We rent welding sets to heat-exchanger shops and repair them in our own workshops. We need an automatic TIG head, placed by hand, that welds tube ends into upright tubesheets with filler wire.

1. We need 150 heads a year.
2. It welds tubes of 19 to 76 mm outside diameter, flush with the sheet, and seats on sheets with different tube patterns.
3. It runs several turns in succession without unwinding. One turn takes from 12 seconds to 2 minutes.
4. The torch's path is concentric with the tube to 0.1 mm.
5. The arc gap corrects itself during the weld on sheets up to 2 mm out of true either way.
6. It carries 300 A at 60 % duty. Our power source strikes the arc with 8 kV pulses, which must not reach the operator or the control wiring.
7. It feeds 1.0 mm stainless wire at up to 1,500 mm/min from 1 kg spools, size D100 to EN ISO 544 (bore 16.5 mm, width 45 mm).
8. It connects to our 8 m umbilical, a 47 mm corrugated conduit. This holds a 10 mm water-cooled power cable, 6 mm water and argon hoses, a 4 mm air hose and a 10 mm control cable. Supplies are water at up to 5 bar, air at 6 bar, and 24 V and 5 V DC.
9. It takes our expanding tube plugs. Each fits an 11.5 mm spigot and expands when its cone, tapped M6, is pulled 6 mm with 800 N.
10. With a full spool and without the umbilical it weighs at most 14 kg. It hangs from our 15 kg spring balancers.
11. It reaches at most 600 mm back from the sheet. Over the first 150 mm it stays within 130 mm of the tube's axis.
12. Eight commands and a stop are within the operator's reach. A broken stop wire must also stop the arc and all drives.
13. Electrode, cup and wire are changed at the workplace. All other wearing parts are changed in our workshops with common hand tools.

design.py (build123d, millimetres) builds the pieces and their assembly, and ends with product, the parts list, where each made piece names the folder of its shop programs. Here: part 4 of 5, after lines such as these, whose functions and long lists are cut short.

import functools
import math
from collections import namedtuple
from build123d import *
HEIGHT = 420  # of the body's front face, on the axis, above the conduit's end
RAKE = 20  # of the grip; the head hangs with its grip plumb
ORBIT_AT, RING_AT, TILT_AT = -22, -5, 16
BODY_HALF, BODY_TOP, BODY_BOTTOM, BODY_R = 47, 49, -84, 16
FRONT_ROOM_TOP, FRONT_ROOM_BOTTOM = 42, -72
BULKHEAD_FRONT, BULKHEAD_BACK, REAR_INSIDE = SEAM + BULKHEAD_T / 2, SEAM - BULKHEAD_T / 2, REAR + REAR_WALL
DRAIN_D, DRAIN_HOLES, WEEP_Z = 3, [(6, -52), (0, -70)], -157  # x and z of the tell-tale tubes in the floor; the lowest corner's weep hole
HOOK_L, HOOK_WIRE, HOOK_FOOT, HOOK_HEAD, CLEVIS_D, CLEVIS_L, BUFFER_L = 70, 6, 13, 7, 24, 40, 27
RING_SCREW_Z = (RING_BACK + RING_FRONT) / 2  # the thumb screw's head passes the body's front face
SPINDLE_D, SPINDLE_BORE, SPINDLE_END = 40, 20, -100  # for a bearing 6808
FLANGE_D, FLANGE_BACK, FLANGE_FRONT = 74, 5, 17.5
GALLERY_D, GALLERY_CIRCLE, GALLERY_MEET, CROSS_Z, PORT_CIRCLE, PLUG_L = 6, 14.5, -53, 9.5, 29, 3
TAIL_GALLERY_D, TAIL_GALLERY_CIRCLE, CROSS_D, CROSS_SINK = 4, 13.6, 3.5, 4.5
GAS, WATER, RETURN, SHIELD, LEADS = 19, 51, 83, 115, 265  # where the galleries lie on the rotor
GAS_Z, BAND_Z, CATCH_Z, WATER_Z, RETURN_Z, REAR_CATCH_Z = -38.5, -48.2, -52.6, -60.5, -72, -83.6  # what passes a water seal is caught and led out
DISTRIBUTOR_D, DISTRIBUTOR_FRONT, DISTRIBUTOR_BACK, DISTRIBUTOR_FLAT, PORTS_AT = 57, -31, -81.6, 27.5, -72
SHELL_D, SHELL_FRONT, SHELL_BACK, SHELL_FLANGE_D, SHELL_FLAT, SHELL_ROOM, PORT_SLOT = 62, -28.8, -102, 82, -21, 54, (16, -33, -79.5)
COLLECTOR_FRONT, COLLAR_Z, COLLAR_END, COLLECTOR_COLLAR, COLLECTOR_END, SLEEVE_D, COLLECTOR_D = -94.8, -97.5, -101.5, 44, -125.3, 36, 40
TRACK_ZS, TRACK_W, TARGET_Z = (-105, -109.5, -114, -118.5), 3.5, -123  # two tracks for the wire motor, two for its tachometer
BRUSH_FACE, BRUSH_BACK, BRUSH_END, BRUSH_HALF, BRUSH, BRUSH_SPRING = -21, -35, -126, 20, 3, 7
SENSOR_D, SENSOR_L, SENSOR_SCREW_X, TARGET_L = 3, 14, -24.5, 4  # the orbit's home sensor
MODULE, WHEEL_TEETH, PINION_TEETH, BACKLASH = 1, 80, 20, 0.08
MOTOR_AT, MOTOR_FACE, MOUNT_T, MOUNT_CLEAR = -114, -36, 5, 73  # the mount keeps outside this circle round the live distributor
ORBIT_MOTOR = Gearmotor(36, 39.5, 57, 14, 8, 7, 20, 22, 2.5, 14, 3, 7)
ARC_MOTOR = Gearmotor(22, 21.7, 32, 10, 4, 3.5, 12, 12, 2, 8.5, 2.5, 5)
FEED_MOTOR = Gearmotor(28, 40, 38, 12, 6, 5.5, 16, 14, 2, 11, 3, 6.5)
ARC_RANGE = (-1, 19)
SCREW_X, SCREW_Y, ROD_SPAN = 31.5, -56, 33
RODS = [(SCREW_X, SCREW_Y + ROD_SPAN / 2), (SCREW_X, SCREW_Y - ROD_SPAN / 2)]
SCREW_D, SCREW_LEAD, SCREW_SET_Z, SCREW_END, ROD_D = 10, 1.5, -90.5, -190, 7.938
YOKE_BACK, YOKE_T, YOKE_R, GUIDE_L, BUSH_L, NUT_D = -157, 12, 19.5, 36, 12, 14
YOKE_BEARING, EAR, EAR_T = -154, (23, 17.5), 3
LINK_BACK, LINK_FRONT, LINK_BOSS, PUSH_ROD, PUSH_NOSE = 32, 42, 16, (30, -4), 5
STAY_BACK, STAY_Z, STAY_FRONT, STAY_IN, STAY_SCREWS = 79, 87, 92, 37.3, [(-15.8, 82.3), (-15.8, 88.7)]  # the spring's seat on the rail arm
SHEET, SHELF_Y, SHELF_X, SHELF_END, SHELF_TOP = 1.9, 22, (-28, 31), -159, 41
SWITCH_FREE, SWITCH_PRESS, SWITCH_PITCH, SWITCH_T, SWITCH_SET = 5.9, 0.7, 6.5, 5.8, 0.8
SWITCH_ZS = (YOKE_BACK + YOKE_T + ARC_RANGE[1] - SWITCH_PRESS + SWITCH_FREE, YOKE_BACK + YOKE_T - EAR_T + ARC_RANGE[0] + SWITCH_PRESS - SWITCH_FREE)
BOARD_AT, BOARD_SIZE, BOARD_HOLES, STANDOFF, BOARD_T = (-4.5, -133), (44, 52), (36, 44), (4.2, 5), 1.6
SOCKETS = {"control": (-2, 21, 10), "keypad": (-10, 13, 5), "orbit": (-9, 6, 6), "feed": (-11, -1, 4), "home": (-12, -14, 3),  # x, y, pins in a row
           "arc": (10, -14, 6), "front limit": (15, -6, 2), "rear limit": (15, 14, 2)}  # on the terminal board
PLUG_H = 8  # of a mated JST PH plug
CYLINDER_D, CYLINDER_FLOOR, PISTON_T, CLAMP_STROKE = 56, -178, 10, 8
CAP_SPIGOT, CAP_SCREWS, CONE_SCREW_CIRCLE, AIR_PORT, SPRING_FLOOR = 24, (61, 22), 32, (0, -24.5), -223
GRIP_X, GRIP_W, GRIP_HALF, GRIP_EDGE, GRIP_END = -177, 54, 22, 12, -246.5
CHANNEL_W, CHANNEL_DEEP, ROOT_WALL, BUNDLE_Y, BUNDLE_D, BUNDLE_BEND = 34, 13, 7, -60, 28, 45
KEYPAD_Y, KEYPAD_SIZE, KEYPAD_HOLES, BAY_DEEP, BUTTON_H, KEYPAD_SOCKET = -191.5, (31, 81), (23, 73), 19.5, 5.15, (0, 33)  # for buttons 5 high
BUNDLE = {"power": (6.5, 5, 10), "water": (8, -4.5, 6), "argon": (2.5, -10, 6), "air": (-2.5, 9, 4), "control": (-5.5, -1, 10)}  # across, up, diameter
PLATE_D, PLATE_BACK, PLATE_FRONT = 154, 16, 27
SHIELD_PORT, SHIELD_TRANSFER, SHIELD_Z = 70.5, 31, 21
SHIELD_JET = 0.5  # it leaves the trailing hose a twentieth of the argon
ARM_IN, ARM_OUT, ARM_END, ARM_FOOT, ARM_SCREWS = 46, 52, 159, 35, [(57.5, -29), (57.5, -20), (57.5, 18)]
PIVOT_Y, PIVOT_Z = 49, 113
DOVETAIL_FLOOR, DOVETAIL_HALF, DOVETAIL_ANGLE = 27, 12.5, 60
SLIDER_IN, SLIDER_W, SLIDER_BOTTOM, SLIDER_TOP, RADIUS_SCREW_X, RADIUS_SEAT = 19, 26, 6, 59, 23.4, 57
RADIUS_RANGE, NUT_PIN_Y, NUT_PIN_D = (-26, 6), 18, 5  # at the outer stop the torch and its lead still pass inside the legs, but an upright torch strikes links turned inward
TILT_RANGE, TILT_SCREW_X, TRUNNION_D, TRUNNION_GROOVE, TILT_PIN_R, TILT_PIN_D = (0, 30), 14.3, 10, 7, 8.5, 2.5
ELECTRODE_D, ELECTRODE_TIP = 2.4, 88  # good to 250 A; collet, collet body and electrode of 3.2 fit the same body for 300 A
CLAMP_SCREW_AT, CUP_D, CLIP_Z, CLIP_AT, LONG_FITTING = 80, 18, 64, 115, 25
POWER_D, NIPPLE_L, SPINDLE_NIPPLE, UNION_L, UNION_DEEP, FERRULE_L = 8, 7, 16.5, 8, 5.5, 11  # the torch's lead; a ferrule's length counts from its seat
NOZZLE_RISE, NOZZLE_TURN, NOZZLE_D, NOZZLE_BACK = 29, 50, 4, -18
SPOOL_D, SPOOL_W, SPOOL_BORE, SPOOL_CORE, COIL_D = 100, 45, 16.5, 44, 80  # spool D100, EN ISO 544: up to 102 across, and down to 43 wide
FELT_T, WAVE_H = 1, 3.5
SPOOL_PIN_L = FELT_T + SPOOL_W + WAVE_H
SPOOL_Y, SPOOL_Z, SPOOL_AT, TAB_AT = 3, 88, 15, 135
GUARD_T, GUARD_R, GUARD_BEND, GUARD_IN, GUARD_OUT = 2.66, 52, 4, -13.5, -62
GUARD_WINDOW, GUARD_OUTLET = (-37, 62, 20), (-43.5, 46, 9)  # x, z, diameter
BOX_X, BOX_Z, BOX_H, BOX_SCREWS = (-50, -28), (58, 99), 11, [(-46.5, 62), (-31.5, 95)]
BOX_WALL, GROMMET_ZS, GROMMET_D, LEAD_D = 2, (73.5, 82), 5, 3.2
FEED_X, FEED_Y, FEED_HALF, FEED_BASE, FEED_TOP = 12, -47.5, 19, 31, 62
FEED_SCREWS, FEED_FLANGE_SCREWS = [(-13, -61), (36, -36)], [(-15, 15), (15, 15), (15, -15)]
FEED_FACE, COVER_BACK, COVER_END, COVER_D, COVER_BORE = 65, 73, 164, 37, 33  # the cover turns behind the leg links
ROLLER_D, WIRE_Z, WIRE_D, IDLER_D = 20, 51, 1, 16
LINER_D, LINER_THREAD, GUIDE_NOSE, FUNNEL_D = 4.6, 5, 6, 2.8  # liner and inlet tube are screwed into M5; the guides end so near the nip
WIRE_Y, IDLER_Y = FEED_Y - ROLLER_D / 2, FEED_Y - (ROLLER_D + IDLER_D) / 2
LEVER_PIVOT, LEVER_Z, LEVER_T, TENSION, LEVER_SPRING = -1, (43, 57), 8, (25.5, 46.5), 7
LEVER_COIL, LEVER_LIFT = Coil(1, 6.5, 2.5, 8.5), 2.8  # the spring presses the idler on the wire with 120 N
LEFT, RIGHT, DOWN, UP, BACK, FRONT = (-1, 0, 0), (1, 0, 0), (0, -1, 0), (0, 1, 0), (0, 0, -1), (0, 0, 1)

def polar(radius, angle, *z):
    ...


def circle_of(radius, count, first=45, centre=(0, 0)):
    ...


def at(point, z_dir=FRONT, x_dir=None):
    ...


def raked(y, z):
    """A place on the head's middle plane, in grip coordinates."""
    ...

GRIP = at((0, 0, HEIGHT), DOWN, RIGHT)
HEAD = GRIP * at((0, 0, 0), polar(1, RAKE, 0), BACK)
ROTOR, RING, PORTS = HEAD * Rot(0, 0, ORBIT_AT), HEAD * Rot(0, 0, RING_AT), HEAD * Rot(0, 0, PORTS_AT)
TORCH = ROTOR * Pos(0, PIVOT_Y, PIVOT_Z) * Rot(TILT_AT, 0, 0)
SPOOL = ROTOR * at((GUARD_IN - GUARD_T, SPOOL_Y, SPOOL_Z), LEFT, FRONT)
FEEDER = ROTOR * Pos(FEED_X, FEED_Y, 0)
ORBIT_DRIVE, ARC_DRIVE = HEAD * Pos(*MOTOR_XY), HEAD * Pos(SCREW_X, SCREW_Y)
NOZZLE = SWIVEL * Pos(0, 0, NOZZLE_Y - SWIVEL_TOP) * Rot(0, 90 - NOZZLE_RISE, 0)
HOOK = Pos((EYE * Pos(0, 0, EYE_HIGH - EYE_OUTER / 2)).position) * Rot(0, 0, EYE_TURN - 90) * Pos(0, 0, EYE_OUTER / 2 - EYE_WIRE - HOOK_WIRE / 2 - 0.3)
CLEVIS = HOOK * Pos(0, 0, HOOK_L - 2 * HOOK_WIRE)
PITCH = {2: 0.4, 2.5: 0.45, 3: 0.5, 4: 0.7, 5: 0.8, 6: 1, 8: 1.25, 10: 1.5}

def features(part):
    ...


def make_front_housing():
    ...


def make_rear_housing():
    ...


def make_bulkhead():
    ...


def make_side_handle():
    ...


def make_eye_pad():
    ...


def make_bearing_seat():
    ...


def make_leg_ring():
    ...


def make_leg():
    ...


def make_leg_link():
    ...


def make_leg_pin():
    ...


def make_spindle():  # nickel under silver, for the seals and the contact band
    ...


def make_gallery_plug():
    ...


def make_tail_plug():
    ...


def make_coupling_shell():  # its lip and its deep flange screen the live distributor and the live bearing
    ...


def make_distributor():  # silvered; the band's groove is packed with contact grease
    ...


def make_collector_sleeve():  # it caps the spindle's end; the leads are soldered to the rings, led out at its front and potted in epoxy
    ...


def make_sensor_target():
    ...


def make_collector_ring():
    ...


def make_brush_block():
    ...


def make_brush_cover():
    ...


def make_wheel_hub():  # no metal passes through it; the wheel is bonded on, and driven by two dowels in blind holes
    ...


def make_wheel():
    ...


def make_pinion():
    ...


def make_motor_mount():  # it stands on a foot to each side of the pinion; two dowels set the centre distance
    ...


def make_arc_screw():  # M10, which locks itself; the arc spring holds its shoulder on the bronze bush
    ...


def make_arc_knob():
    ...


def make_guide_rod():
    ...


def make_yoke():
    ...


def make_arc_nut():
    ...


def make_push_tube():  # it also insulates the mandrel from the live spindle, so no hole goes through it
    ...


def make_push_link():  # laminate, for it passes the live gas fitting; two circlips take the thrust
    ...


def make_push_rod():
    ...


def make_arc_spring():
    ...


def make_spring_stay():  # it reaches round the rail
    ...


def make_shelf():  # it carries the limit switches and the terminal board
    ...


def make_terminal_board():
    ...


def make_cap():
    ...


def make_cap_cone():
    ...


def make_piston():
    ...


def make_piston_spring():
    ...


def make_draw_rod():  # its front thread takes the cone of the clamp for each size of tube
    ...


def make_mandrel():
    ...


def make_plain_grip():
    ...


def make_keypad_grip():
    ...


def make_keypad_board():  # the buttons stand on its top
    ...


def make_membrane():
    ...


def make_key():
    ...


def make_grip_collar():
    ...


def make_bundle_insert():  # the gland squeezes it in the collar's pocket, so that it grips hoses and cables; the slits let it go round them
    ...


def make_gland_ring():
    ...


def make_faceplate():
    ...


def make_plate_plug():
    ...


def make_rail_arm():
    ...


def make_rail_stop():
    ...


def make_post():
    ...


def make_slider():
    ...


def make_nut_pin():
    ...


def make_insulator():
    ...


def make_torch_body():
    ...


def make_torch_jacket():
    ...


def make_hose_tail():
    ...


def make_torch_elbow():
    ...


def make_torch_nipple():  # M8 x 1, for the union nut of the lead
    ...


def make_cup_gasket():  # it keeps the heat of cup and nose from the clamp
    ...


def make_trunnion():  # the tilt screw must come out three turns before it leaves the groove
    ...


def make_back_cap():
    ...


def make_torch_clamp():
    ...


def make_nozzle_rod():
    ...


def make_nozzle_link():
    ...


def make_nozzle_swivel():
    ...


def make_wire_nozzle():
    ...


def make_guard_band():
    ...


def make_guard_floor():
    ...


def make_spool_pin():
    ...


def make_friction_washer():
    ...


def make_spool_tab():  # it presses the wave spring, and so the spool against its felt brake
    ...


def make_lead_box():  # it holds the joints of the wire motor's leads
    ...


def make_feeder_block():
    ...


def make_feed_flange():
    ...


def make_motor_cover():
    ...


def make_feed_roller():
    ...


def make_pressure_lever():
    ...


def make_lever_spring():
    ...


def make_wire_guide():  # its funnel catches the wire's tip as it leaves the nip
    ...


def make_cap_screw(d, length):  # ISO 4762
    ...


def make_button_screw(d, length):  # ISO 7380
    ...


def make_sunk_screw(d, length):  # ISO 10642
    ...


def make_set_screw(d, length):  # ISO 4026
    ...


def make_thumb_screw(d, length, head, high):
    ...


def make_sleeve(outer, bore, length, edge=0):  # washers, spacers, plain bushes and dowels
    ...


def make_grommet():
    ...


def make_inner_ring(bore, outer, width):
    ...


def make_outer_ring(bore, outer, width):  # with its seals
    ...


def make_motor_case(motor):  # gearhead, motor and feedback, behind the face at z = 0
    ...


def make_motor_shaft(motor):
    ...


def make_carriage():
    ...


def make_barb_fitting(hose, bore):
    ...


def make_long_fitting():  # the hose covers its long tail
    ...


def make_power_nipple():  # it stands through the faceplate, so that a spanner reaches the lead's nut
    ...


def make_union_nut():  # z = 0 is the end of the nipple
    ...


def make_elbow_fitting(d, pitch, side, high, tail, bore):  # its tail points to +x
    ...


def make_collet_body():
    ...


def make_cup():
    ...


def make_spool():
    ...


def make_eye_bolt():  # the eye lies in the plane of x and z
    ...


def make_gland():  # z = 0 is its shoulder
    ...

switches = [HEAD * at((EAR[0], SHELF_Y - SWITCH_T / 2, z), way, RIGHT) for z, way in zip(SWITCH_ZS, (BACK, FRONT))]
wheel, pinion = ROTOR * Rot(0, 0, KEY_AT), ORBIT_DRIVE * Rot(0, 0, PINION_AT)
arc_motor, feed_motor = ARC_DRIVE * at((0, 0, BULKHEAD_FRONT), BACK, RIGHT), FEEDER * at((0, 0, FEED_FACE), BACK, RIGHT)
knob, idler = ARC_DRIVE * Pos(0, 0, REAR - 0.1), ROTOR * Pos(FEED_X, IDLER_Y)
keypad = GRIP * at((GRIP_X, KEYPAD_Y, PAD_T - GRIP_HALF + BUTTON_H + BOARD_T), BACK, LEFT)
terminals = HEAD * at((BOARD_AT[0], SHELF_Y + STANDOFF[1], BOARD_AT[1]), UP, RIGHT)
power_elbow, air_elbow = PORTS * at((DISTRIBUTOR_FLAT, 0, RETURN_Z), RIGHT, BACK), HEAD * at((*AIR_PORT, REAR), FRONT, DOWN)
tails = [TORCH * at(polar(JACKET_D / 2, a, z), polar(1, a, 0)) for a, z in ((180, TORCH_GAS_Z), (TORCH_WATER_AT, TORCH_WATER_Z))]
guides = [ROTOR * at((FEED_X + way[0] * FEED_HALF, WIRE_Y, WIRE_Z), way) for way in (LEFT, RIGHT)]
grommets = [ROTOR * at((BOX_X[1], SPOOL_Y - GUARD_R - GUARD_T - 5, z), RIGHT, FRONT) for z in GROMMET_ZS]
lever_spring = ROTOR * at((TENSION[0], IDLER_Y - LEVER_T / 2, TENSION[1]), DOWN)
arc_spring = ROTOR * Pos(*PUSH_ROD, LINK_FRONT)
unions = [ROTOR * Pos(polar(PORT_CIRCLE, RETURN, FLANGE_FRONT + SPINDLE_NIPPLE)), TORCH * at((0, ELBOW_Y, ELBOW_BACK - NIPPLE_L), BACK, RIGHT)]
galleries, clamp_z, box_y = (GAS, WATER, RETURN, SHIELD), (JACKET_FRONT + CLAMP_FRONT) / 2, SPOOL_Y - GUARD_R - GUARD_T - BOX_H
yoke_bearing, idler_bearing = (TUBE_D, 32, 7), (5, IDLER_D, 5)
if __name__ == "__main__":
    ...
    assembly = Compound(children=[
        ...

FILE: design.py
        SPOOL * make_spool_pin(),  # Spool pin-1
        SPOOL * at((0, 0, -GUARD_T), BACK) * make_button_screw(5, 12),  # Spool pin screw-1
        SPOOL * make_friction_washer(),  # Friction washer-1
        SPOOL * Pos(0, 0, FELT_T) * Rot(0, 0, SPOOL_AT) * make_spool(),  # Spool-1
        SPOOL * Pos(0, 0, FELT_T + 2.5) * make_sleeve(COIL_D, SPOOL_CORE, SPOOL_W - 5),  # Wire coil-1
        SPOOL * Pos(0, 0, FELT_T + SPOOL_W) * make_sleeve(21, SPOOL_BORE + 0.3, WAVE_H),  # Wave washer-1
        SPOOL * Pos(0, 0, SPOOL_PIN_L) * Rot(0, 0, TAB_AT) * make_spool_tab(),  # Spool tab-1
        SPOOL * Pos(0, 0, SPOOL_PIN_L + GUARD_T) * make_sunk_screw(4, 12),  # Tab screw-1
        ROTOR * make_lead_box(),  # Lead box-1
        *[place * make_grommet() for place in grommets],  # Grommet
        *[ROTOR * at((x, box_y + 3.5, z), DOWN) * make_cap_screw(2.5, 10) for x, z in BOX_SCREWS],  # Box screw

        ROTOR * make_feeder_block(),  # Feeder block-1
        *[ROTOR * Pos(*p, FEED_BASE) * make_button_screw(4, 12) for p in FEED_SCREWS],  # Feeder screw
        FEEDER * make_feed_flange(),  # Feed flange-1
        *[FEEDER * Pos(*p, COVER_BACK - 3.5) * make_cap_screw(3, 12) for p in FEED_FLANGE_SCREWS],  # Flange screw
        feed_motor * make_motor_case(FEED_MOTOR),  # Feed motor-1
        feed_motor * make_motor_shaft(FEED_MOTOR),  # Feed motor shaft-1
        *[FEEDER * at((*p, FEED_TOP), BACK) * make_sunk_screw(3, 8) for p in circle_of(FEED_MOTOR.circle, 4)],  # Feed motor screw
        FEEDER * make_motor_cover(),  # Motor cover-1
        FEEDER * at((0, -COVER_D / 2, COVER_BACK + 3.5), DOWN) * make_cap_screw(2, 4),  # Cover screw-1
        FEEDER * Pos(0, 0, WIRE_Z) * make_feed_roller(),  # Feed roller-1
        FEEDER * at((6.5, 0, WIRE_Z + 6), RIGHT) * make_set_screw(3, 4),  # Roller screw-1
        ROTOR * make_pressure_lever(),  # Pressure lever-1
        ROTOR * Pos(LEVER_PIVOT, IDLER_Y, FEED_TOP - 24) * make_sleeve(4, 0, 24, 0.4),  # Lever pin-1
        idler * Pos(0, 0, LEVER_Z[0]) * make_sleeve(5, 0, 14, 0.5),  # Idler pin-1
        idler * Pos(0, 0, WIRE_Z - 2.5) * make_inner_ring(*idler_bearing),  # Idler inner-1
        idler * Pos(0, 0, WIRE_Z - 2.5) * make_outer_ring(*idler_bearing),  # Idler outer-1
        lever_spring * make_lever_spring(),  # Lever spring-1
        lever_spring * Pos(0, 0, LEVER_SPRING) * make_thumb_screw(3, 20, 10, 3),  # Tension screw-1
        *[place * make_wire_guide() for place in guides],  # Wire guide
    ])

    # ============================================================ product
    def place(frame, *point):
        return [round(v, 3) for v in (frame * Pos(*point)).position]

    def way(frame, direction):
        return [round(v, 5) for v in ((frame * Pos(direction)).position - frame.position).normalized()]

    def each(name, count):
        return [f"{name}-{k + 1}" for k in range(count)]

    def one(*names):
        return [f"{name}-1" for name in names]

    def threads(part):
        return [{"male": f.kind == "male", "d": f.d, "pitch": f.pitch, "from": list(f.at), "to": list(f.at + f.way * f.depth)} for f in features(part) if f.pitch]

    def made(make, material, finish):
        return {"folder": make.__name__.removeprefix("make_"), "material": material, "finish": finish, "threads": threads(make())}

    def bought(name, material, finish, grams, part=None, **more):
        return {"bought": name, "material": material, "finish": finish, "grams": grams, **({"threads": threads(part)} if part else {}), **more}

    def standard(name, finish="stainless steel", **more):
        return {"bought": name, "finish": finish, **more}

    def joint(name, kind, on, moves, frame, point, axis, **more):
        return {"name": name, "type": kind, "on": on, "moves": moves, "at": place(frame, *point), "axis": way(frame, axis), **more}

    def put(names, frame, direction, travel):
        return {"put": names, "from": way(frame, direction), "travel": travel}

    def led(names, frame, *moves):
        """Moves are (direction, length), from the place outward."""
        return {"put": names, "path": [[length * v for v in way(frame, direction)] for direction, length in moves]}

    def hooked(names, rise):
        return {**led(names, HOOK, (FRONT, rise), (RIGHT, 40)), "aside": {"Hook gate-1": [40 * v for v in way(HOOK, UP)]}}

    def cable(d, finish, *stops):
        """Stops are (body, frame, point), with a direction where the cable is led."""
        points = [Vector(place(frame, *point)) for _, frame, point, *_ in stops]
        free = lambda k: list(((points[k] - points[k - 1]).normalized() + (points[k + 1] - points[k]).normalized()).normalized())
        return {"d": d, "finish": finish, "through": [[s[0], list(points[k]), way(s[1], s[3]) if len(s) > 3 else free(k)] for k, s in enumerate(stops)]}

    def head(*point, to=None):
        return ("frame", HEAD, point, *([to] if to else []))

    def rotor(*point, to=None):
        return ("rotor", ROTOR, point, *([to] if to else []))

    def torch(*point, to=None):
        return ("torch", TORCH, point, *([to] if to else []))

    def knee(across, up):
        """The bend in the grip's root, so far off the bundle's middle."""
        turn, r = 90 - RAKE, BUNDLE_BEND + up
        end = (GRIP_X - raked(BUNDLE_Y, 0)[0]) / math.cos(math.radians(RAKE)) + BUNDLE_BEND * math.tan(math.radians(turn / 2))
        return [head(across, BUNDLE_Y - BUNDLE_BEND + r * c, end - r * s, to=(0, s, c)) for c, s in (polar(1, a) for a in (turn, turn / 2, 0))]

    def supply(name, finish, *stops):
        across, up, d = BUNDLE[name]
        return cable(d, finish, *[("frame", GRIP, (GRIP_X - up, y, -across), UP) for y in (-HEIGHT, GRIP_END)], *knee(across, up), *stops)

    def fan(name):
        """Where a cable's sheath ends beside its socket on the terminal board."""
        x, y, pins = SOCKETS[name]
        side = math.copysign(1, x)
        return ("frame", terminals, (x + side * (pins + 9), y, BOARD_T + 7), (-side, 0, 1))

    def cores(name):
        """The row of single cores that arches from there into the top of the plug."""
        x, y, _ = SOCKETS[name]
        side, top, bend = math.copysign(1, x), BOARD_T + PLUG_H, 4.2
        return cable(1.2, "black rubber", fan(name), *[("frame", terminals, (x + side * bend * (1 - c), y, top + bend * s), (-side * s, 0, -c)) for c, s in (polar(1, a) for a in (90, 45, 0))])

    def drain(k, *stops):
        x, z = DRAIN_HOLES[k]
        return cable(DRAIN_D - 0.1, CLEAR_HOSE, *stops, head(x, FRONT_ROOM_BOTTOM, z, to=DOWN), head(x, BODY_BOTTOM + 1, z, to=DOWN))

    def flow(medium, bar, bore, inlet, outlet):
        return {"of": medium, "bar": bar, "bore": bore, "in": place(*inlet), "out": place(*outlet)}

    sheath = rotor(*polar(TAIL_GALLERY_CIRCLE, LEADS, SPINDLE_END), to=FRONT)  # where the collector's four leads enter one cable, insulated for 10 kV
    splice = ((GROMMET_ZS[1] - GROMMET_ZS[0]) / 2, 0, -16)  # the soldered joints in the lead box
    inlet = rotor(-49, -38, 44, to=(0.25, -1, 0))  # the mouth of the white tube

    ALU, SHEET_ALU, BRASS, LAMINATE, STAINLESS = "aluminium 6061-T6", "aluminium 5052-H32", "brass C360", "phenolic laminate", "stainless steel 303"
    SLATE, BRONZE_GREY, DARK, BLACK = "#4d4b55 anodised aluminium", "#77726c anodised aluminium", "#3f3c3b anodised aluminium", "#232327 anodised aluminium"
    GREEN, BROWN, CLEAR_HOSE, BLACK_STEEL = "#9fd3bd plastic", "#6b4a2b plastic", "#e6eaea plastic", "blackened steel"
    ORBIT_UNIT = "planetary gear motor 36 mm, 24 V, 24 rpm, 2.5 N m at 0.5 A, encoder"
    ARC_UNIT = "planetary gear motor 22 mm, 24 V, 170 rpm, 0.45 N m at 0.6 A, encoder"
    FEED_UNIT = "planetary gear motor 28 mm, 24 V, 30 rpm, 0.6 N m at 0.16 A, tachometer"
    RAIL_UNIT, SWITCH_UNIT = "profile rail and carriage miniature 12, standard, 2.84 kN", "subminiature snap-action switch, pin plunger, 30 V 1 A"
    BRUSH_UNIT, SPOOL_UNIT = "round carbon brush 3 x 8, with spring and cap, 0.8 A", "welding wire 1.0 mm, 1 kg on spool D100"
    FRONT_UNIT, TAIL_UNIT = "deep groove ball bearing S6808-2RS, stainless, 40 x 52 x 7", "deep groove ball bearing S6807-2RS, stainless, 35 x 47 x 7"
    ROPE_END, LEAD_END = "rope end of a spring balancer, 15 kg, with clevis and buffer", "end of a water-cooled welding lead, 300 A, with union nut M8 x 1"

    product = {
        "name": "Orbital tube-to-tubesheet welding head",
        "yearly": 150,
        "pieces": {
            "Front housing": made(make_front_housing, ALU, SLATE),
            "Rear housing": made(make_rear_housing, ALU, BRONZE_GREY),
            "Bulkhead": made(make_bulkhead, ALU, "aluminium"),
            "Side handle": made(make_side_handle, ALU, BLACK),
            "Eye pad": made(make_eye_pad, STAINLESS, "stainless steel"),
            "Bearing seat": made(make_bearing_seat, LAMINATE, BROWN),
            "Leg ring": made(make_leg_ring, ALU, DARK),
            "Leg": made(make_leg, STAINLESS, "stainless steel"),
            "Leg link": made(make_leg_link, STAINLESS, "stainless steel"),
            "Leg pin": made(make_leg_pin, STAINLESS, "stainless steel"),
            "Spindle": made(make_spindle, BRASS, "silver"),
            **{name: made(make_gallery_plug, BRASS, "brass") for name in ("Front plug", "Side plug")},
            "Rear plug": made(make_tail_plug, BRASS, "brass"),
            "Coupling shell": made(make_coupling_shell, LAMINATE, BROWN),
            "Distributor": made(make_distributor, BRASS, "silver"),
            "Collector sleeve": made(make_collector_sleeve, LAMINATE, BROWN),
            "Collector ring": made(make_collector_ring, BRASS, "brass"),
            "Sensor target": made(make_sensor_target, "steel C45", "steel"),
            "Brush block": made(make_brush_block, LAMINATE, BROWN),
            "Brush cover": made(make_brush_cover, LAMINATE, BROWN),
            "Wheel hub": made(make_wheel_hub, LAMINATE, BROWN),
            "Wheel": made(make_wheel, "steel C45", BLACK_STEEL),
            "Pinion": made(make_pinion, "steel C45", BLACK_STEEL),
            "Motor mount": made(make_motor_mount, ALU, "aluminium"),
            "Arc screw": made(make_arc_screw, STAINLESS, "stainless steel"),
            "Arc knob": made(make_arc_knob, ALU, "polished aluminium"),
            "Guide rod": made(make_guide_rod, STAINLESS, "stainless steel"),
            "Yoke": made(make_yoke, ALU, "aluminium"),
            "Arc nut": made(make_arc_nut, "phosphor bronze", "bronze"),
            "Push tube": made(make_push_tube, "FR4", GREEN),
            "Push link": made(make_push_link, LAMINATE, BROWN),
            "Push rod": made(make_push_rod, STAINLESS, "stainless steel"),
            "Arc spring": made(make_arc_spring, "spring steel", "steel"),
            "Spring stay": made(make_spring_stay, ALU, DARK),
            "Shelf": made(make_shelf, SHEET_ALU, "aluminium"),
            "Terminal board": made(make_terminal_board, "FR4", "green"),
            "Cap": made(make_cap, ALU, DARK),
            "Cap cone": made(make_cap_cone, ALU, DARK),
            "Piston": made(make_piston, ALU, "aluminium"),
            "Piston spring": made(make_piston_spring, "spring steel", "steel"),
            "Draw rod": made(make_draw_rod, STAINLESS, "stainless steel"),
            "Mandrel": made(make_mandrel, "stainless steel 304", "stainless steel"),
            "Plain grip": made(make_plain_grip, ALU, DARK),
            "Keypad grip": made(make_keypad_grip, ALU, DARK),
            "Keypad board": made(make_keypad_board, "FR4", "green"),
            "Membrane": made(make_membrane, "PET", "#2b2a33 plastic"),
            "Key": made(make_key, "rubber NBR", "#b9bdc8 plastic"),
            "Stop key": made(make_key, "rubber NBR", "#c0281e plastic"),
            "Grip collar": made(make_grip_collar, ALU, DARK),
            "Bundle insert": made(make_bundle_insert, "rubber NBR", "black rubber"),
            "Gland ring": made(make_gland_ring, ALU, DARK),
            "Faceplate": made(make_faceplate, LAMINATE, GREEN),
            "Plate plug": made(make_plate_plug, LAMINATE, GREEN),
            "Rail arm": made(make_rail_arm, ALU, DARK),
            "Rail stop": made(make_rail_stop, ALU, "aluminium"),
            "Post": made(make_post, ALU, DARK),
            "Slider": made(make_slider, BRASS, "brass"),
            "Nut pin": made(make_nut_pin, BRASS, "brass"),
            "Insulator": made(make_insulator, LAMINATE, GREEN),
            "Torch body": made(make_torch_body, "copper", "copper"),
            "Torch jacket": made(make_torch_jacket, BRASS, "brass"),
            "Torch elbow": made(make_torch_elbow, BRASS, "brass"),
            "Torch nipple": made(make_torch_nipple, BRASS, "brass"),
            "Cup gasket": made(make_cup_gasket, "PTFE", "white plastic"),
            "Trunnion": made(make_trunnion, BRASS, "brass"),
            "Hose tail": made(make_hose_tail, BRASS, "brass"),
            "Back cap": made(make_back_cap, BRASS, "brass"),
            "Torch clamp": made(make_torch_clamp, LAMINATE, "black plastic"),
            "Nozzle rod": made(make_nozzle_rod, STAINLESS, "stainless steel"),
            "Nozzle link": made(make_nozzle_link, STAINLESS, "stainless steel"),
            "Nozzle swivel": made(make_nozzle_swivel, STAINLESS, "stainless steel"),
            "Wire nozzle": made(make_wire_nozzle, BRASS, "nickel"),
            "Guard band": made(make_guard_band, SHEET_ALU, "#3a3a3d paint"),
            "Guard floor": made(make_guard_floor, SHEET_ALU, "#3a3a3d paint"),
            "Spool pin": made(make_spool_pin, ALU, BLACK),
            "Friction washer": made(make_friction_washer, "felt", "grey felt"),
            "Spool tab": made(make_spool_tab, SHEET_ALU, "#8b8b90 anodised aluminium"),
            "Lead box": made(make_lead_box, ALU, "#5d5a59 anodised aluminium"),
            "Feeder block": made(make_feeder_block, ALU, BRONZE_GREY),
            "Feed flange": made(make_feed_flange, ALU, BLACK),
            "Motor cover": made(make_motor_cover, ALU, BLACK),
            "Feed roller": made(make_feed_roller, "steel C45", "steel"),
            "Pressure lever": made(make_pressure_lever, ALU, BRONZE_GREY),
            "Lever spring": made(make_lever_spring, "spring steel", "steel"),
            "Wire guide": made(make_wire_guide, STAINLESS, "stainless steel"),

            **{name: standard(size) for size, names in {
                "ISO4762 M2x4": ["Cover screw"], "ISO4762 M2x6": ["Seal screw"], "ISO4762 M2x10": ["Switch screw"], "ISO4762 M2.5x10": ["Arc motor screw", "Box screw"], "ISO4762 M3x6": ["Carriage screw", "Board screw"],
                "ISO4762 M3x8": ["Rail screw"], "ISO4762 M3x10": ["Orbit motor screw", "Stop screw"],
                "ISO4762 M3x12": ["Flange screw"], "ISO4762 M3x14": ["Stay screw"], "ISO4762 M3x20": ["Shell screw"], "ISO4762 M3x25": ["Shelf screw"],
                "ISO4762 M3x35": ["Push screw"], "ISO4762 M3x45": ["Brush block screw"],
                "ISO4762 M4x14": ["Bulkhead screw"], "ISO4762 M4x16": ["Rod screw", "Grip screw", "Arm screw", "Cap screw"], "ISO4762 M4x25": ["Collar screw"],
                "ISO4762 M4x35": ["Mount screw"], "ISO4762 M5x90": ["Tie screw"],
                "ISO7380 M2.5x5": ["Keypad screw"], "ISO7380 M2.5x8": ["Brush cover screw"], "ISO7380 M3x5": ["Nozzle link screw"],
                "ISO7045 M3x4": ["Bleed screw"], "ISO7380 M4x12": ["Feeder screw", "Guard screw", "Faceplate screw"], "ISO7380 M4x20": ["Seat screw"], "ISO7380 M5x12": ["Spool pin screw"],
                "ISO10642 M3x8": ["Feed motor screw"], "ISO10642 M3x14": ["Insulator screw"], "ISO10642 M3x12": ["Cone screw"],
                "ISO10642 M4x12": ["Tab screw", "Leg screw"],
                "ISO4026 M3x3": ["Swivel screw"], "ISO4026 M3x4": ["Arc shaft screw", "Roller screw", "Knob screw", "Clamp screw"],
                "ISO4026 M3x6": ["Link screw", "Slide screw", "Nozzle rod screw", "Sensor screw"], "ISO4026 M4x5": ["Pinion screw"],
                "ISO4032 M2": ["Switch nut"], "ISO4032 M6": ["Leg nut"], "ISO4032 M8": ["Handle nut"], "ISO4035 M10": ["Eye nut"], "STANDOFF M3x5": ["Standoff"], "ISO10511 M3": ["Radius nut"], "ISO7089 M6": ["Leg washer"],
                "ISO2338 3x10": ["Grip dowel"], "ISO2338 4x10": ["Wheel dowel", "Mount dowel"], "ISO2338 4x20": ["Piston pin"], "ISO2338 4x24": ["Lever pin"], "ISO2338 5x14": ["Idler pin"],
                "BEARING 6804": ["Yoke bearing inner", "Yoke bearing outer"], "BEARING 625": ["Idler inner", "Idler outer"]}.items() for name in names},
            **{name: standard(f"ORING {size}", "black rubber", material="rubber FKM") for name, size in (
                ("Rotary seal", "39.5x2"), ("Piston seal", "52x2"), ("Rod seal", "7.5x1.5"), ("Shield seal", "4x1.5"), ("Back cap seal", "4.5x1.5"))},
            "Radius screw": bought("socket cap screw M3 x 55, fully threaded, A2", "stainless steel", "stainless steel", 3.4, make_cap_screw(3, 55)),
            "Ring screw": bought("thumb screw M4 x 35, plastic head 16", "stainless steel", "#ecebe6 plastic", 5, make_thumb_screw(4, 35, 16, 7)),
            "Tilt screw": bought("thumb screw M3 x 12, insulating plastic head 11", "stainless steel", "white plastic", 1.4, make_thumb_screw(3, 12, 11, 4)),
            "Tension screw": bought("knurled thumb screw DIN 653 M3 x 20", "stainless steel", "stainless steel", 3, make_thumb_screw(3, 20, 10, 3)),
            "Tilt pin": bought("grooved pin DIN 1473 2.5 x 8", "stainless steel", "stainless steel", 0.3),
            "Collector screw": bought("set screw M3 x 4, nylon", "PA6", "white plastic", 0.03, make_set_screw(3, 4)),
            "Bearing shim": bought("shim ring 35 x 40, 0.1 to 0.5 thick as the end float asks", "stainless steel", "stainless steel", 0.8),
            "Spring washer": bought("spring washer DIN 127 B 6", "stainless steel", "stainless steel", 0.9),
            "Wave washer": bought("multi-turn wave spring 16.8 x 21, free height 9, 20 N at height 3.5", "spring steel", "steel", 1.6),
            "Screw plug": bought("blanking plug for an 8 mm hole, silicone", "silicone", GREEN, 0.2),
            "Grommet": bought("cable grommet 3.2 x 5 x 2", "rubber", "black rubber", 0.1),
            "Spindle clip": bought("shaft circlip DIN 471 40 x 1.75, groove 37.5 x 1.85, stainless", "stainless spring steel", "stainless steel", 6, flexible=True),
            "Tail clip": bought("shaft circlip DIN 471 35 x 1.5, groove 33 x 1.6, stainless", "stainless spring steel", "stainless steel", 4, flexible=True),
            "Tube clip": bought("shaft circlip DIN 471 20 x 1.2, groove 19 x 1.3", "spring steel", BLACK_STEEL, 1.3, flexible=True),
            "Yoke clip": bought("bore circlip DIN 472 32 x 1.2, groove 33.7 x 1.3", "spring steel", BLACK_STEEL, 2.2, flexible=True),
            "Wheel key": bought("low parallel key DIN 6885-3 B 12 x 6 x 16", "steel C45", "steel", 9),
            "Spindle bearing inner": bought(FRONT_UNIT, "stainless steel 440C", "steel", 13),  # stainless, for the cooled spindle may sweat
            "Spindle bearing outer": bought(FRONT_UNIT, "stainless steel 440C", "steel", 20),
            "Tail bearing inner": bought(TAIL_UNIT, "stainless steel 440C", "steel", 11),
            "Tail bearing outer": bought(TAIL_UNIT, "stainless steel 440C", "steel", 18),
            "Screw bush": bought("flanged sintered bronze bush 6 x 10 x 10", "sintered bronze", "bronze", 4.5),
            "Guide bush": bought("wrapped plain bush 8 x 10 x 12, PTFE lined", "bronze", "bronze", 2.6),
            "Contact band": bought("louvred contact band for a 40 mm shaft, silvered copper beryllium, 400 A", "copper", "silver", 1.6, flexible=True),
            "Orbit motor": bought(ORBIT_UNIT, "steel", "zinc steel", 420, make_motor_case(ORBIT_MOTOR)),
            "Orbit motor shaft": bought(ORBIT_UNIT, "steel", "steel", 10),
            "Arc motor": bought(ARC_UNIT, "steel", "zinc steel", 110, make_motor_case(ARC_MOTOR)),
            "Arc motor shaft": bought(ARC_UNIT, "steel", "steel", 2),
            "Feed motor": bought(FEED_UNIT, "steel", "zinc steel", 230, make_motor_case(FEED_MOTOR)),
            "Feed motor shaft": bought(FEED_UNIT, "steel", "steel", 5),
            "Limit switch": bought(SWITCH_UNIT, "PBT", "black plastic", 0.6),
            "Limit plunger": bought(SWITCH_UNIT, "PBT", "red plastic", 0.02),
            "Home sensor": bought("inductive proximity sensor 3 x 14, smooth barrel, 24 V, NPN", "stainless steel", "stainless steel", 1),
            "Brush": bought(BRUSH_UNIT, "carbon graphite", "black", 0.15),
            "Brush spring": bought(BRUSH_UNIT, "spring steel", "steel", 0.2, flexible=True),
            "Rail": bought(RAIL_UNIT, "bearing steel", BLACK_STEEL, 42),
            "Carriage": bought(RAIL_UNIT, "bearing steel", "ground steel", 33, make_carriage()),
            **{name: bought(RAIL_UNIT, "PA6", "#d8342c plastic", 0.5) for name in ("Rear carriage seal", "Front carriage seal")},
            "Supply barb": bought("miniature hose tail M5 for tube 6 x 4, 10 bar, brass", "brass", "brass", 3, make_barb_fitting(4, 2.5)),
            "Shield barb": bought("orifice hose tail M5 for tube 4 x 2.5, jet 0.5, 10 bar, brass", "brass", "brass", 2.7, make_barb_fitting(2.5, SHIELD_JET)),
            "Hose fitting": bought("long hose tail M5 for tube 5.5 x 3.5, 10 bar, brass", "brass", "brass", 7, make_long_fitting()),
            "Power nipple": bought("long double nipple M8 x 1 for a water-cooled welding lead, 300 A", "brass", "brass", 11, make_power_nipple()),
            "Union nut": bought(LEAD_END, "brass", "brass", 4, make_union_nut()),
            "Ferrule": bought(LEAD_END, "brass", "nickel", 3.5),
            "Power elbow": bought("elbow fitting M8 x 1 of a water-cooled welding cable, 300 A", "brass", "brass", 15, make_elbow_fitting(8, 1, 11, 9.5, 7, 4)),
            "Air elbow": bought("barbed elbow M5, long, for tube 4 x 2.5, 10 bar", "brass", "nickel", 8, make_elbow_fitting(5, PITCH[5], 8, 14, 2.5, 1.6)),
            "Collet body": bought("TIG collet body for a 2.4 mm electrode", "copper", "copper", 8, make_collet_body()),
            "Collet": bought("TIG collet 2.4 x 50", "copper", "copper", 3, flexible=True),
            "Electrode": bought("tungsten electrode WL20 2.4 x 75, ground", "tungsten", "steel", 6.3),
            "Cup": bought("TIG gas cup, alumina, size 5", "alumina", "#e6a0c8 plastic", 11, make_cup()),
            "Cup clip": bought("hose clip for an 18 mm gas cup, silicone", "silicone", CLEAR_HOSE, 0.3),
            "Spool": bought(SPOOL_UNIT, "PS", "#4a4d5a plastic", 55),
            "Wire coil": bought(SPOOL_UNIT, "stainless steel", "stainless steel", 1000),
            "Eye bolt": bought("eye bolt M10 x 20, 230 kg, stainless A2", "stainless steel", "stainless steel", 55, make_eye_bolt()),
            "Snap hook": bought("screw-lock snap hook 70 x 6", "steel", "zinc steel", 26),
            "Hook gate": bought("screw-lock snap hook 70 x 6", "steel", "zinc steel", 12),
            "Clevis": bought(ROPE_END, "steel", "zinc steel", 100),
            "Clevis pin": bought(ROPE_END, "steel", "zinc steel", 5),
            "Rope buffer": bought(ROPE_END, "rubber", "black rubber", 15),
            "Gland": bought("conduit gland M56 x 1.5, polyamide", "PA6", "#7f95a6 plastic", 45, make_gland()),
            "Conduit": bought("corrugated conduit 47 mm, polyamide", "PA6", "#ddd2ca plastic", 25),
        },
        "bodies": {
            "frame": [],
            "leg ring": [*one("Leg ring", "Ring screw"), *[copy for name in ("Leg", "Leg screw", "Leg link", "Leg pin", "Leg washer", "Spring washer", "Leg nut") for copy in each(name, 3)]],
            "rotor": [*one("Spindle", "Bearing shim", "Collector sleeve", "Collector screw", "Sensor target", "Wheel hub", "Wheel", "Wheel key", "Faceplate", "Plate plug", "Shield seal", "Shield barb",
                           "Spindle bearing inner", "Tail bearing inner", "Spindle clip", "Tail clip", "Power nipple", "Union nut", "Ferrule", "Spring stay", "Arc spring",
                           "Rail arm", "Rail", "Rail stop", "Stop screw", "Guard band", "Guard floor", "Spool pin", "Spool pin screw", "Friction washer", "Wave washer", "Spool tab",
                           "Tab screw", "Lead box", "Feeder block", "Feed flange", "Feed motor", "Motor cover", "Cover screw", "Lever pin", "Lever spring", "Tension screw"),
                      *each("Front plug", 4), *each("Side plug", 4), *each("Rear plug", 2), *each("Collector ring", 4), *each("Stay screw", 2),
                      *each("Wheel dowel", 2), *each("Faceplate screw", 4), *each("Screw plug", 4), *each("Hose fitting", 2), *each("Arm screw", 3), *each("Rail screw", 2), *each("Guard screw", 4),
                      *each("Box screw", 2), *each("Grommet", 2), *each("Feeder screw", 2), *each("Flange screw", 3), *each("Feed motor screw", 4), *each("Wire guide", 2)],
            "pinion": one("Pinion", "Pinion screw", "Orbit motor shaft"),
            "arc screw": one("Arc screw", "Arc shaft screw", "Arc motor shaft", "Arc knob", "Knob screw"),
            "yoke": [*one("Yoke", "Arc nut", "Yoke bearing outer", "Yoke clip"), *each("Guide bush", 4)],
            "front plunger": ["Limit plunger-1"],
            "rear plunger": ["Limit plunger-2"],
            "carriage": [*one("Carriage", "Post", "Nut pin", "Slide screw", "Push rod", "Push screw", "Push link", "Link screw", "Push tube", "Yoke bearing inner"), *each("Tube clip", 3),
                         *one("Rear carriage seal", "Front carriage seal"), *each("Seal screw", 4), *each("Carriage screw", 4)],
            "slider": [*one("Slider", "Insulator", "Tilt screw", "Tilt pin"), *each("Insulator screw", 2)],
            "radius screw": one("Radius screw", "Radius nut"),
            "torch": [*one("Torch body", "Torch jacket", "Torch elbow", "Trunnion", "Back cap", "Back cap seal", "Collet body", "Collet", "Electrode", "Cup", "Cup clip", "Torch clamp",
                           "Clamp screw", "Nozzle rod screw", "Nozzle rod", "Nozzle link", "Nozzle swivel", "Swivel screw", "Wire nozzle", "Torch nipple", "Bleed screw", "Cup gasket"),
                      "Union nut-2", "Ferrule-2", *each("Hose tail", 2), *each("Nozzle link screw", 2)],
            "roller": one("Feed roller", "Roller screw", "Feed motor shaft"),
            "lever": one("Pressure lever", "Idler pin", "Idler inner"),
            "idler": one("Idler outer"),
            "spool": one("Spool", "Wire coil"),
            "piston": one("Piston", "Piston seal", "Piston pin", "Draw rod"),
        },
        # Set screws, the rotor's screws, the piston and the mandrel go in with thread-locking compound, and fittings with thread sealant.
        "joins": [
            ["Snap hook-1", "Eye bolt-1", "linked"], ["Snap hook-1", "Clevis pin-1", "rests"],  # the hook hangs on the pin, and both swing freely
            ["Conduit-1", "Gland-1", "snap"],
            *[[copy, "Spindle-1", "solder"] for copy in each("Front plug", 4) + each("Side plug", 4) + each("Rear plug", 2)],
            ["Spindle bearing inner-1", "Spindle-1", "press"],  # the rear one slides on, so that the coupling comes off for new seals
            ["Spindle bearing outer-1", "Bearing seat-1", "glue"], ["Tail bearing outer-1", "Coupling shell-1", "glue"], ["Distributor-1", "Coupling shell-1", "glue"],
            *[[copy, "Collector sleeve-1", "glue"] for copy in each("Collector ring", 4) + one("Sensor target")],
            ["Wheel key-1", "Spindle-1", "press"], ["Screw bush-1", "Rear housing-1", "press"], ["Arc nut-1", "Yoke-1", "press"], *[[copy, "Yoke-1", "press"] for copy in each("Guide bush", 4)],
            ["Wheel-1", "Wheel hub-1", "glue"], *[[copy, "Wheel-1", "press"] for copy in each("Wheel dowel", 2)],
            *[[copy, "Front housing-1", "press"] for copy in each("Mount dowel", 2)], ["Piston pin-1", "Piston-1", "press"],
            *[[copy, "Keypad grip-1", "press"] for copy in each("Grip dowel", 2)], *[[copy, "Shelf-1", "press"] for copy in each("Standoff", 4)],
            ["Membrane-1", "Keypad grip-1", "glue"], *[[copy, "Membrane-1", "glue"] for copy in each("Key", 8) + one("Stop key")],
            ["Plate plug-1", "Faceplate-1", "glue"], ["Shield barb-1", "Faceplate-1", "glue"],  # epoxy seals both
            *[[copy, "Faceplate-1", "press"] for copy in each("Screw plug", 4)],
            ["Guard floor-1", "Guard band-1", "weld"],
            *[[copy, "Torch jacket-1", "solder"] for copy in one("Torch body", "Torch elbow", "Trunnion") + each("Hose tail", 2)],  # brazed with silver by hand torch
            ["Torch nipple-1", "Torch elbow-1", "solder"],
            ["Electrode-1", "Collet-1", "clamp"], ["Cup clip-1", "Cup-1", "clamp"],
            ["Tilt pin-1", "Insulator-1", "press"], ["Lever pin-1", "Feeder block-1", "press"], ["Idler pin-1", "Pressure lever-1", "press"],
        ],

        "joints": [
            joint("orbit", "hinge", "frame", "rotor", HEAD, (0, 0, 0), FRONT),
            joint("pinion", "hinge", "frame", "pinion", ORBIT_DRIVE, (0, 0, MOTOR_FACE), FRONT),
            joint("arc length", "slide", "frame", "yoke", HEAD, (*RODS[0], YOKE_BACK + GUIDE_L / 2), FRONT, range=list(ARC_RANGE)),
            joint("arc screw", "hinge", "frame", "arc screw", ARC_DRIVE, (0, 0, REAR_INSIDE), FRONT),
            joint("carriage", "slide", "rotor", "carriage", ROTOR, (ARM_IN - 5.5, 0, PIVOT_Z), FRONT, range=list(ARC_RANGE)),
            joint("front limit", "slide", "frame", "front plunger", switches[0], (-1.5, 0, 4), BACK, range=[0, 0.85]),
            joint("rear limit", "slide", "frame", "rear plunger", switches[1], (-1.5, 0, 4), BACK, range=[0, 0.85]),
            joint("torch radius", "slide", "carriage", "slider", ROTOR, (DOVETAIL_FLOOR - 1, NUT_PIN_Y, PIVOT_Z), UP, range=list(RADIUS_RANGE),
                  after={"torch tilt": -TILT_AT}, holds_by=one("Slide screw", "Slider")),  # tilted, the cup meets the mandrel before the inner stop
            joint("radius screw", "hinge", "slider", "radius screw", ROTOR, (RADIUS_SCREW_X, RADIUS_SEAT - 2, PIVOT_Z), UP),
            joint("torch tilt", "hinge", "slider", "torch", TORCH, (TILT_SCREW_X, 0, 0), RIGHT, range=[a - TILT_AT for a in TILT_RANGE],
                  after={"torch radius": RADIUS_RANGE[1]}, holds_by=one("Tilt screw", "Trunnion")),
            joint("wire feed", "hinge", "rotor", "roller", FEEDER, (0, 0, FEED_FACE), FRONT),
            joint("pressure lever", "hinge", "rotor", "lever", ROTOR, (LEVER_PIVOT, IDLER_Y, WIRE_Z), BACK, range=[0, LEVER_LIFT]),  # until its tail meets the block; the wire lifts it by 2.2 degrees
            joint("idler", "hinge", "lever", "idler", idler, (0, 0, WIRE_Z), FRONT),
            joint("spool", "hinge", "rotor", "spool", SPOOL, (0, 0, SPOOL_W / 2), FRONT, holds_by=one("Friction washer", "Spool")),
            joint("leg ring", "hinge", "frame", "leg ring", HEAD, (0, 0, RING_SCREW_Z), FRONT, holds_by=one("Ring screw", "Bearing seat")),
            joint("mandrel clamp", "slide", "frame", "piston", HEAD, (0, 0, CYLINDER_FLOOR - PISTON_T / 2), BACK, range=[0, CLAMP_STROKE]),
        ],
        "stops": [
            {"joint": "arc length", "at": ARC_RANGE[0], "between": one("Arc nut", "Screw bush")},
            {"joint": "arc length", "at": ARC_RANGE[1], "between": one("Front carriage seal", "Rail stop")},
            {"joint": "torch radius", "at": RADIUS_RANGE[0], "between": one("Slider", "Nut pin")},
            {"joint": "torch radius", "at": RADIUS_RANGE[1], "between": one("Slider", "Nut pin")},
            *[{"joint": "torch tilt", "at": a - TILT_AT, "between": one("Trunnion", "Tilt pin")} for a in TILT_RANGE],
            {"joint": "mandrel clamp", "at": 0, "between": one("Piston", "Cap")},
            {"joint": "mandrel clamp", "at": CLAMP_STROKE, "between": one("Piston", "Cap cone")},
        ],
        "loops": [{"between": ["yoke", "carriage"], "at": place(HEAD, 0, 0, YOKE_BEARING + 3.5), "axis": way(HEAD, FRONT)}],
        "couples": [
            {"follows": "pinion", "drive": "orbit", "ratio": -WHEEL_TEETH / PINION_TEETH, "between": one("Pinion", "Wheel")},
            {"follows": "arc screw", "drive": "arc length", "ratio": -360 / SCREW_LEAD, "between": one("Arc screw", "Arc nut")},
            {"follows": "radius screw", "drive": "torch radius", "ratio": 360 / PITCH[3], "between": one("Radius screw", "Nut pin")},
            {"follows": "idler", "drive": "wire feed", "ratio": -ROLLER_D / IDLER_D, "between": one("Idler outer", "Feed roller"), "friction": True},  # the wire runs between them
        ],
        "followers": [{"joint": "front limit", "between": ["Limit plunger-1", "Yoke-1"], "toward": -1},
                      {"joint": "rear limit", "between": ["Limit plunger-2", "Yoke-1"], "toward": -1}],
        "springs": [
            {"copy": "Piston spring-1", "from": ["frame", place(HEAD, 0, 0, SPRING_FLOOR)], "to": ["piston", place(HEAD, 0, 0, CYLINDER_FLOOR - PISTON_T)]},
            {"copy": "Arc spring-1", "from": ["carriage", place(arc_spring, 0, 0, 0)], "to": ["rotor", place(ROTOR, *PUSH_ROD, STAY_Z)]},
            {"copy": "Lever spring-1", "from": ["lever", place(lever_spring, 0, 0, 0)], "to": ["rotor", place(lever_spring, 0, 0, LEVER_SPRING)]},
        ],
        "drives": [  # the amplifiers' current limits set the peaks; screw and thrust face take 1.6 N mm for each N
            {"joint": "orbit", "by": one("Orbit motor", "Orbit motor shaft"), "rated": 9.5, "peak": 20, "speed": 36},
            {"joint": "arc length", "by": one("Arc motor", "Arc motor shaft"), "rated": 150, "peak": 300, "speed": 4.2},
            {"joint": "wire feed", "by": one("Feed motor", "Feed motor shaft"), "rated": 0.6, "peak": 1.5, "speed": 180},
            {"joint": "mandrel clamp", "by": one("Cap", "Piston"), "rated": 950, "peak": 1200, "speed": 40},  # air at 6 bar, less the spring
        ],
        "tools": [{"on": "Electrode-1", "at": place(TORCH, 0, 0, ELECTRODE_TIP), "payload_kg": 0}],
        # Supply rails, all from the welding power source through the conduit. Its cabinet holds the amplifiers, the fuses, the valves for
        # argon and air, the coolant pump with its flow switch, and the emergency stop.
        #   Welding current, 300 A at 60 %: water-cooled cable, distributor, contact band, spindle, braided lead, torch; back by the work clamp.
        #   Orbit amplifier, 24 V, limited to 1 A: control cable, terminal board, orbit motor.
        #   Arc length amplifier, 24 V, limited to 0.65 A: control cable, terminal board, arc motor.
        #   Wire amplifier, 24 V, limited to 0.4 A, and tachometer input: terminal board, four brushes, collector, spindle, lead box, feed motor.
        #   Signals, 5 V 0.3 A: both encoders, the limit switches (they open at the ends) and the keys, by the terminal board to inputs of the source.
        #   Home sensor, 24 V 20 mA, on a core of its own.
        #   The red key opens a 5 V line of its own. The source's stop relay holds only while that line is high, and stays out until it is reset:
        #   the key, a broken core or a loose plug cuts the welding current and the three amplifiers, and shuts in the clamp's air.
        #   A hand valve in the cabinet lets this air out.
        # The control cable has 20 cores of 0.25 mm2 and a screen, which ends on a grip screw; over its 8 m the orbit loses 1.2 V and the signals 0.2 V.
        "cables": [
            cable(3, "steel", ("frame", CLEVIS, (0, 0, CLEVIS_L - 6 + BUFFER_L), FRONT), ("frame", CLEVIS, (0, 0, CLEVIS_L + 60), FRONT)),
            supply("power", "black rubber", head(7, -54, -160), head(9, -48, -130), ("frame", power_elbow, (14.5, 0, 9.5), LEFT)),
            supply("water", "blue plastic", head(8, -64.5, -160, to=FRONT), head(10, -68, -114), head(14, -66, -86), head(16, -56, -67), ("frame", PORTS, (DISTRIBUTOR_FLAT + 14, 0, WATER_Z), LEFT)),
            supply("argon", CLEAR_HOSE, head(2.5, -70, -160, to=FRONT), head(2, -66, -118), head(6, -66, -90), head(13, -67, -65), head(16, -58, -46), ("frame", PORTS, (DISTRIBUTOR_FLAT + 14, 0, GAS_Z), LEFT)),
            supply("air", "blue plastic", head(-2, -51, -168, to=(0.1, 0.05, 1)), head(-0.5, -47, -158, to=(0.1, 0.7, 0.7)), ("frame", air_elbow, (13, 0, 14), LEFT)),
            drain(0, ("frame", PORTS, (DISTRIBUTOR_FLAT - 3, 0, CATCH_Z), RIGHT), ("frame", PORTS, (DISTRIBUTOR_FLAT + 4, 0, CATCH_Z), RIGHT)),
            drain(1, head(0, 4 - SHELL_D / 2, REAR_CATCH_Z, to=DOWN), head(0, -2 - SHELL_D / 2, REAR_CATCH_Z, to=DOWN)),
            supply("control", "grey rubber"),
            cable(6.4, "grey rubber", knee(*BUNDLE["control"][:2])[-1], head(-7, -57, -164, to=(-0.2, 0.45, 0.85)), head(-17, -41, -151, to=(-0.6, 0.8, 0.2)),
                  head(-38, -6, -152, to=(-0.25, 0.95, -0.1)), head(-38, 17, -154, to=(0.3, 0.95, 0)), fan("control")),
            cable(3, "grey rubber", ("frame", keypad, (KEYPAD_SOCKET[0], KEYPAD_SOCKET[1] + 3, -2.8), UP), ("frame", GRIP, (GRIP_X + 1.5, -149, -11.5)), *knee(11.3, -0.8)[1:], head(11.5, -61.5, -165), head(13.5, -66.5, -147),
                  head(3.5, -75.5, -131), head(-21.5, -74, -127), head(-38, -50, -137), head(-40.5, -5, -145), head(-37, 18.5, -146), fan("keypad")),
            cable(4, "black rubber", head(-26, -30.2, -139.5, to=UP), head(-34, 0, -138), head(-34, 22, -139), fan("orbit")),
            cable(3.5, "black rubber", head(SCREW_X, SCREW_Y + 9.5, -22.3, to=UP), head(28, -24, -37), head(23, -29, -84), head(32, -20, -106), head(40, 2, -117), head(36, 21, -119), fan("arc")),
            cable(2, "black rubber", head(EAR[0] + 5.3, SHELF_Y - SWITCH_T / 2, SWITCH_ZS[0] + 3.3, to=RIGHT), head(35.5, 17, -120.5), head(40, 14.5, -129.5), head(38.5, 18.5, -136), head(32.5, 26.5, -136), fan("front limit")),
            cable(2, "black rubber", head(EAR[0] + 5.3, SHELF_Y - SWITCH_T / 2, -157.5, to=RIGHT), head(38.5, 18.5, -154), head(40.5, 21, -145), head(34.5, 26, -140.5), fan("rear limit")),
            cable(1.5, "black rubber", head(BRUSH_FACE + 0.4 - SENSOR_L, 0, TARGET_Z, to=LEFT), head(-41.5, 4.5, -122), head(-41, 15.5, -120.5), head(-36, 24.5, -119.5), fan("home")),
            *[cable(1.2, colour, head(BRUSH_BACK + 0.8, 1.4, z, to=UP), head(BRUSH_BACK + 0.8, BRUSH_HALF, z, to=UP), head(-33, 28, (z - 126) / 2), fan("feed"))
              for z, colour in zip(TRACK_ZS, ("red rubber", "black rubber", "white rubber", "blue rubber"))],
            *[cores(name) for name in SOCKETS],
            *[cable(1.2, "black rubber", rotor(*polar(SLEEVE_D / 2 + 0.03, LEADS, z), to=polar(-1, LEADS, 0)), rotor(*polar(TAIL_GALLERY_CIRCLE, LEADS, z + 3), to=FRONT), sheath) for z in TRACK_ZS],
            cable(LEAD_D, "black rubber", sheath, rotor(*polar(TAIL_GALLERY_CIRCLE, LEADS, GALLERY_MEET), to=FRONT), rotor(*polar(GALLERY_CIRCLE, LEADS, 5), to=FRONT), rotor(*polar(22.5, LEADS, 24), to=FRONT),
                  rotor(-8, -28, 46, to=(-0.2, -0.55, 0.8)), rotor(-9, -39, 58, to=(0, -0.75, 0.65)), rotor(-11, -51.5, 68.5, to=(-0.5, -0.65, 0.55)),
                  ("rotor", grommets[0], (0, 0, 4), BACK), ("rotor", grommets[0], (0, 0, -3), BACK), ("rotor", grommets[0], splice, (0.7, 0, -1))),
            cable(LEAD_D, "black rubber", ("rotor", grommets[0], splice, (0.7, 0, 1)), ("rotor", grommets[1], (0, 0, -3), FRONT), ("rotor", grommets[1], (0, 0, 3), FRONT),
                  ("rotor", FEEDER, polar(COVER_D / 2, 205, 86), polar(-1, 205, 0)), ("rotor", FEEDER, polar(FEED_MOTOR.d / 2, 205, 86), polar(-1, 205, 0))),
            # the torch's lead is 120 long between its ferrules: it stays slack round the back cap with slides and tilt at their far stops
            cable(POWER_D, "#55555a rubber", ("rotor", unions[0], (0, 0, FERRULE_L), FRONT), rotor(8, 29, 59, to=(0.55, 0.15, 0.85)), rotor(19, 34, 70, to=(0.8, 0.5, 0.5)), rotor(29, 50, 79, to=(0.1, 0.9, 0.4)),
                  rotor(25, 65, 88, to=(-0.5, 0.65, 0.5)), torch(10.5, 19, -17, to=(-0.7, 0.1, 0.65)), torch(1.5, 17.5, -3.5, to=(-0.3, -0.25, 0.95)), ("torch", unions[1], (0, 0, FERRULE_L), BACK)),
            cable(5.5, CLEAR_HOSE, rotor(*polar(PORT_CIRCLE, WATER, FLANGE_FRONT + LONG_FITTING), to=FRONT), rotor(15, 22, 61, to=(-0.3, 0.1, 0.9)), rotor(1, 39, 80, to=(-0.45, 0.8, 0.25)),
                  rotor(-18, 69, 93, to=(-0.6, 0.6, 0.6)), rotor(-29, 76, 115, to=(-0.15, 0, 1)), torch(-25, 25, 15.5, to=(0.5, -0.45, 0.85)), ("torch", tails[1], (0, 0, 9), BACK)),
            cable(5.5, CLEAR_HOSE, rotor(*polar(PORT_CIRCLE, GAS, FLANGE_FRONT + LONG_FITTING), to=FRONT), rotor(22, 11, 62), rotor(5, 21, 77), rotor(-8, 36, 83), rotor(-13, 65, 97), rotor(-24, 71, 110),
                  torch(-41, 13, 14), torch(-34, 3.5, 31), ("torch", tails[0], (0, 0, 9), BACK)),
            cable(4, CLEAR_HOSE, rotor(*polar(SHIELD_PORT, SHIELD, PLATE_FRONT + 14), to=FRONT), rotor(-54, 61, 76), rotor(-43, 69, 122), torch(-20, 10.5, 31), torch(-7, 13, 52.5),
                  torch(*polar(CUP_D / 2 + 2.6, CLIP_AT, CLIP_Z), to=FRONT)),
            cable(WIRE_D, "stainless steel", rotor(-52, SPOOL_Y + 3, SPOOL_Z - (COIL_D + WIRE_D) / 2, to=(0, -1, -0.08)), inlet),
            cable(LINER_D, "white plastic", inlet, rotor(GUARD_OUTLET[0], SPOOL_Y - GUARD_R - GUARD_T / 2, GUARD_OUTLET[1], to=(0.65, -0.75, 0.2)), rotor(-30, -58, 49, to=(1, -0.15, 0.2)),
                  ("rotor", guides[0], (0, 0, 9), BACK), ("rotor", guides[0], (0, 0, 4), BACK)),
            cable(LINER_D, "#c8202c plastic", ("rotor", guides[1], (0, 0, 4), FRONT), ("rotor", guides[1], (0, 0, 9), FRONT), rotor(58, -54, 56, to=(0.8, 0.35, 0.5)), rotor(73, -38, 70, to=(0.4, 0.75, 0.55)),
                  rotor(80, -9, 97, to=(0.05, 0.65, 0.75)), rotor(76, 13, 129, to=(-0.4, 0.3, 0.85)), rotor(58, 14, 150, to=(-0.8, -0.2, 0.55)), torch(43, -26, 55, to=(-0.8, -0.05, 0.55)),
                  ("torch", NOZZLE, (0, 0, NOZZLE_BACK), FRONT), ("torch", NOZZLE, (0, 0, NOZZLE_BACK + 5), FRONT)),
        ],
        "order": [  # leads and hoses are laid as their ends go in; the bundle is drawn through the grip before the rear housing goes on
            {"put": one("Front housing")}, put(each("Mount dowel", 2), HEAD, FRONT, 20),
            put(one("Leg ring"), HEAD, FRONT, 20), put(one("Bearing seat"), HEAD, FRONT, 35), put(each("Seat screw", 4), HEAD, BACK, 25), put(one("Ring screw"), RING, LEFT, 40),
            {"group": "spindle", "steps": [
                {"put": one("Spindle")}, put(each("Front plug", 4), HEAD, FRONT, 6), put(each("Rear plug", 2), HEAD, BACK, 6),
                *[put([copy], ROTOR, polar(1, a, 0), 6) for copy, a in zip(each("Side plug", 4), galleries)],
                put(one("Spindle bearing inner", "Spindle bearing outer"), HEAD, BACK, 110), put(one("Wheel key"), wheel, RIGHT, 8)]},
            put(["@spindle"], HEAD, FRONT, 145),
            {"group": "wheel", "steps": [{"put": one("Wheel hub")}, put(one("Wheel"), HEAD, FRONT, 25), put(each("Wheel dowel", 2), HEAD, FRONT, 14)]},
            put(["@wheel"], HEAD, BACK, 125), put(one("Spindle clip"), HEAD, BACK, 100),
            put(one("Side handle"), HEAD, RIGHT, 15), put(one("Handle nut"), HEAD, LEFT, 10),
            {"group": "hanger", "steps": [{"put": one("Snap hook", "Hook gate")}, hooked(one("Eye bolt"), 16), hooked(one("Clevis", "Clevis pin", "Rope buffer"), -5)]},
            put(one("Eye pad"), HEAD, UP, 8), put(["@hanger"], HEAD, UP, 22), led(one("Eye nut"), HEAD, (DOWN, 8), (BACK, 110)),
            {"group": "orbit drive", "steps": [
                {"put": one("Motor mount")}, put(one("Orbit motor", "Orbit motor shaft"), HEAD, BACK, 25), put(each("Orbit motor screw", 4), HEAD, FRONT, 12),
                put(one("Pinion"), HEAD, FRONT, 16), put(one("Pinion screw"), pinion, RIGHT, 7)]},
            put(["@orbit drive"], HEAD, BACK, 115), put(each("Mount screw", 3), HEAD, BACK, 40),
            {"group": "distributor", "steps": [
                {"put": one("Distributor")}, put(one("Contact band"), HEAD, FRONT, 22), put(each("Rotary seal", 5), HEAD, FRONT, 50)]},
            {"group": "coupling", "steps": [
                {"put": one("Coupling shell")}, put(["@distributor"], HEAD, FRONT, 55), put(one("Tail bearing inner", "Tail bearing outer"), HEAD, BACK, 20),
                put(one("Bulkhead"), HEAD, FRONT, 62), put(one("Shell screw"), HEAD, BACK, 22), put(one("Power elbow"), PORTS, RIGHT, 8), put(each("Supply barb", 2), PORTS, RIGHT, 8),
                put(one("Arc motor", "Arc motor shaft"), HEAD, FRONT, 15), put(each("Arc motor screw", 4), HEAD, BACK, 12)]},
            put(["@coupling"], HEAD, BACK, 135), put(each("Bulkhead screw", 2), HEAD, BACK, 16), put(one("Bearing shim"), HEAD, BACK, 35), put(one("Tail clip"), HEAD, BACK, 35),
            {"group": "collector", "steps": [{"put": one("Collector sleeve")}, *[put([copy], HEAD, BACK, 26) for copy in each("Collector ring", 4)],
                                             put(one("Sensor target"), HEAD, LEFT, 6), put(one("Collector screw"), HEAD, DOWN, 7)]},
            put(["@collector"], HEAD, BACK, 35),
            put(one("Brush block"), HEAD, BACK, 10), put(each("Brush block screw", 2), HEAD, BACK, 48), put(one("Home sensor"), HEAD, LEFT, 17), put(one("Sensor screw"), HEAD, UP, 22),
            *[put([f"Brush-{k}", f"Brush spring-{k}"], HEAD, LEFT, 16) for k in (1, 2, 3, 4)], put(one("Brush cover"), HEAD, LEFT, 5), put(each("Brush cover screw", 2), HEAD, LEFT, 10),
            put(one("Arc screw"), HEAD, BACK, 10), put(one("Arc shaft screw"), HEAD, RIGHT, 6), put(each("Guide rod", 2), HEAD, BACK, 10),
            {"group": "push tube", "steps": [
                {"put": one("Push tube")}, put(one("Yoke bearing inner", "Yoke bearing outer"), HEAD, FRONT, 205), put(one("Tube clip"), HEAD, FRONT, 200)]},
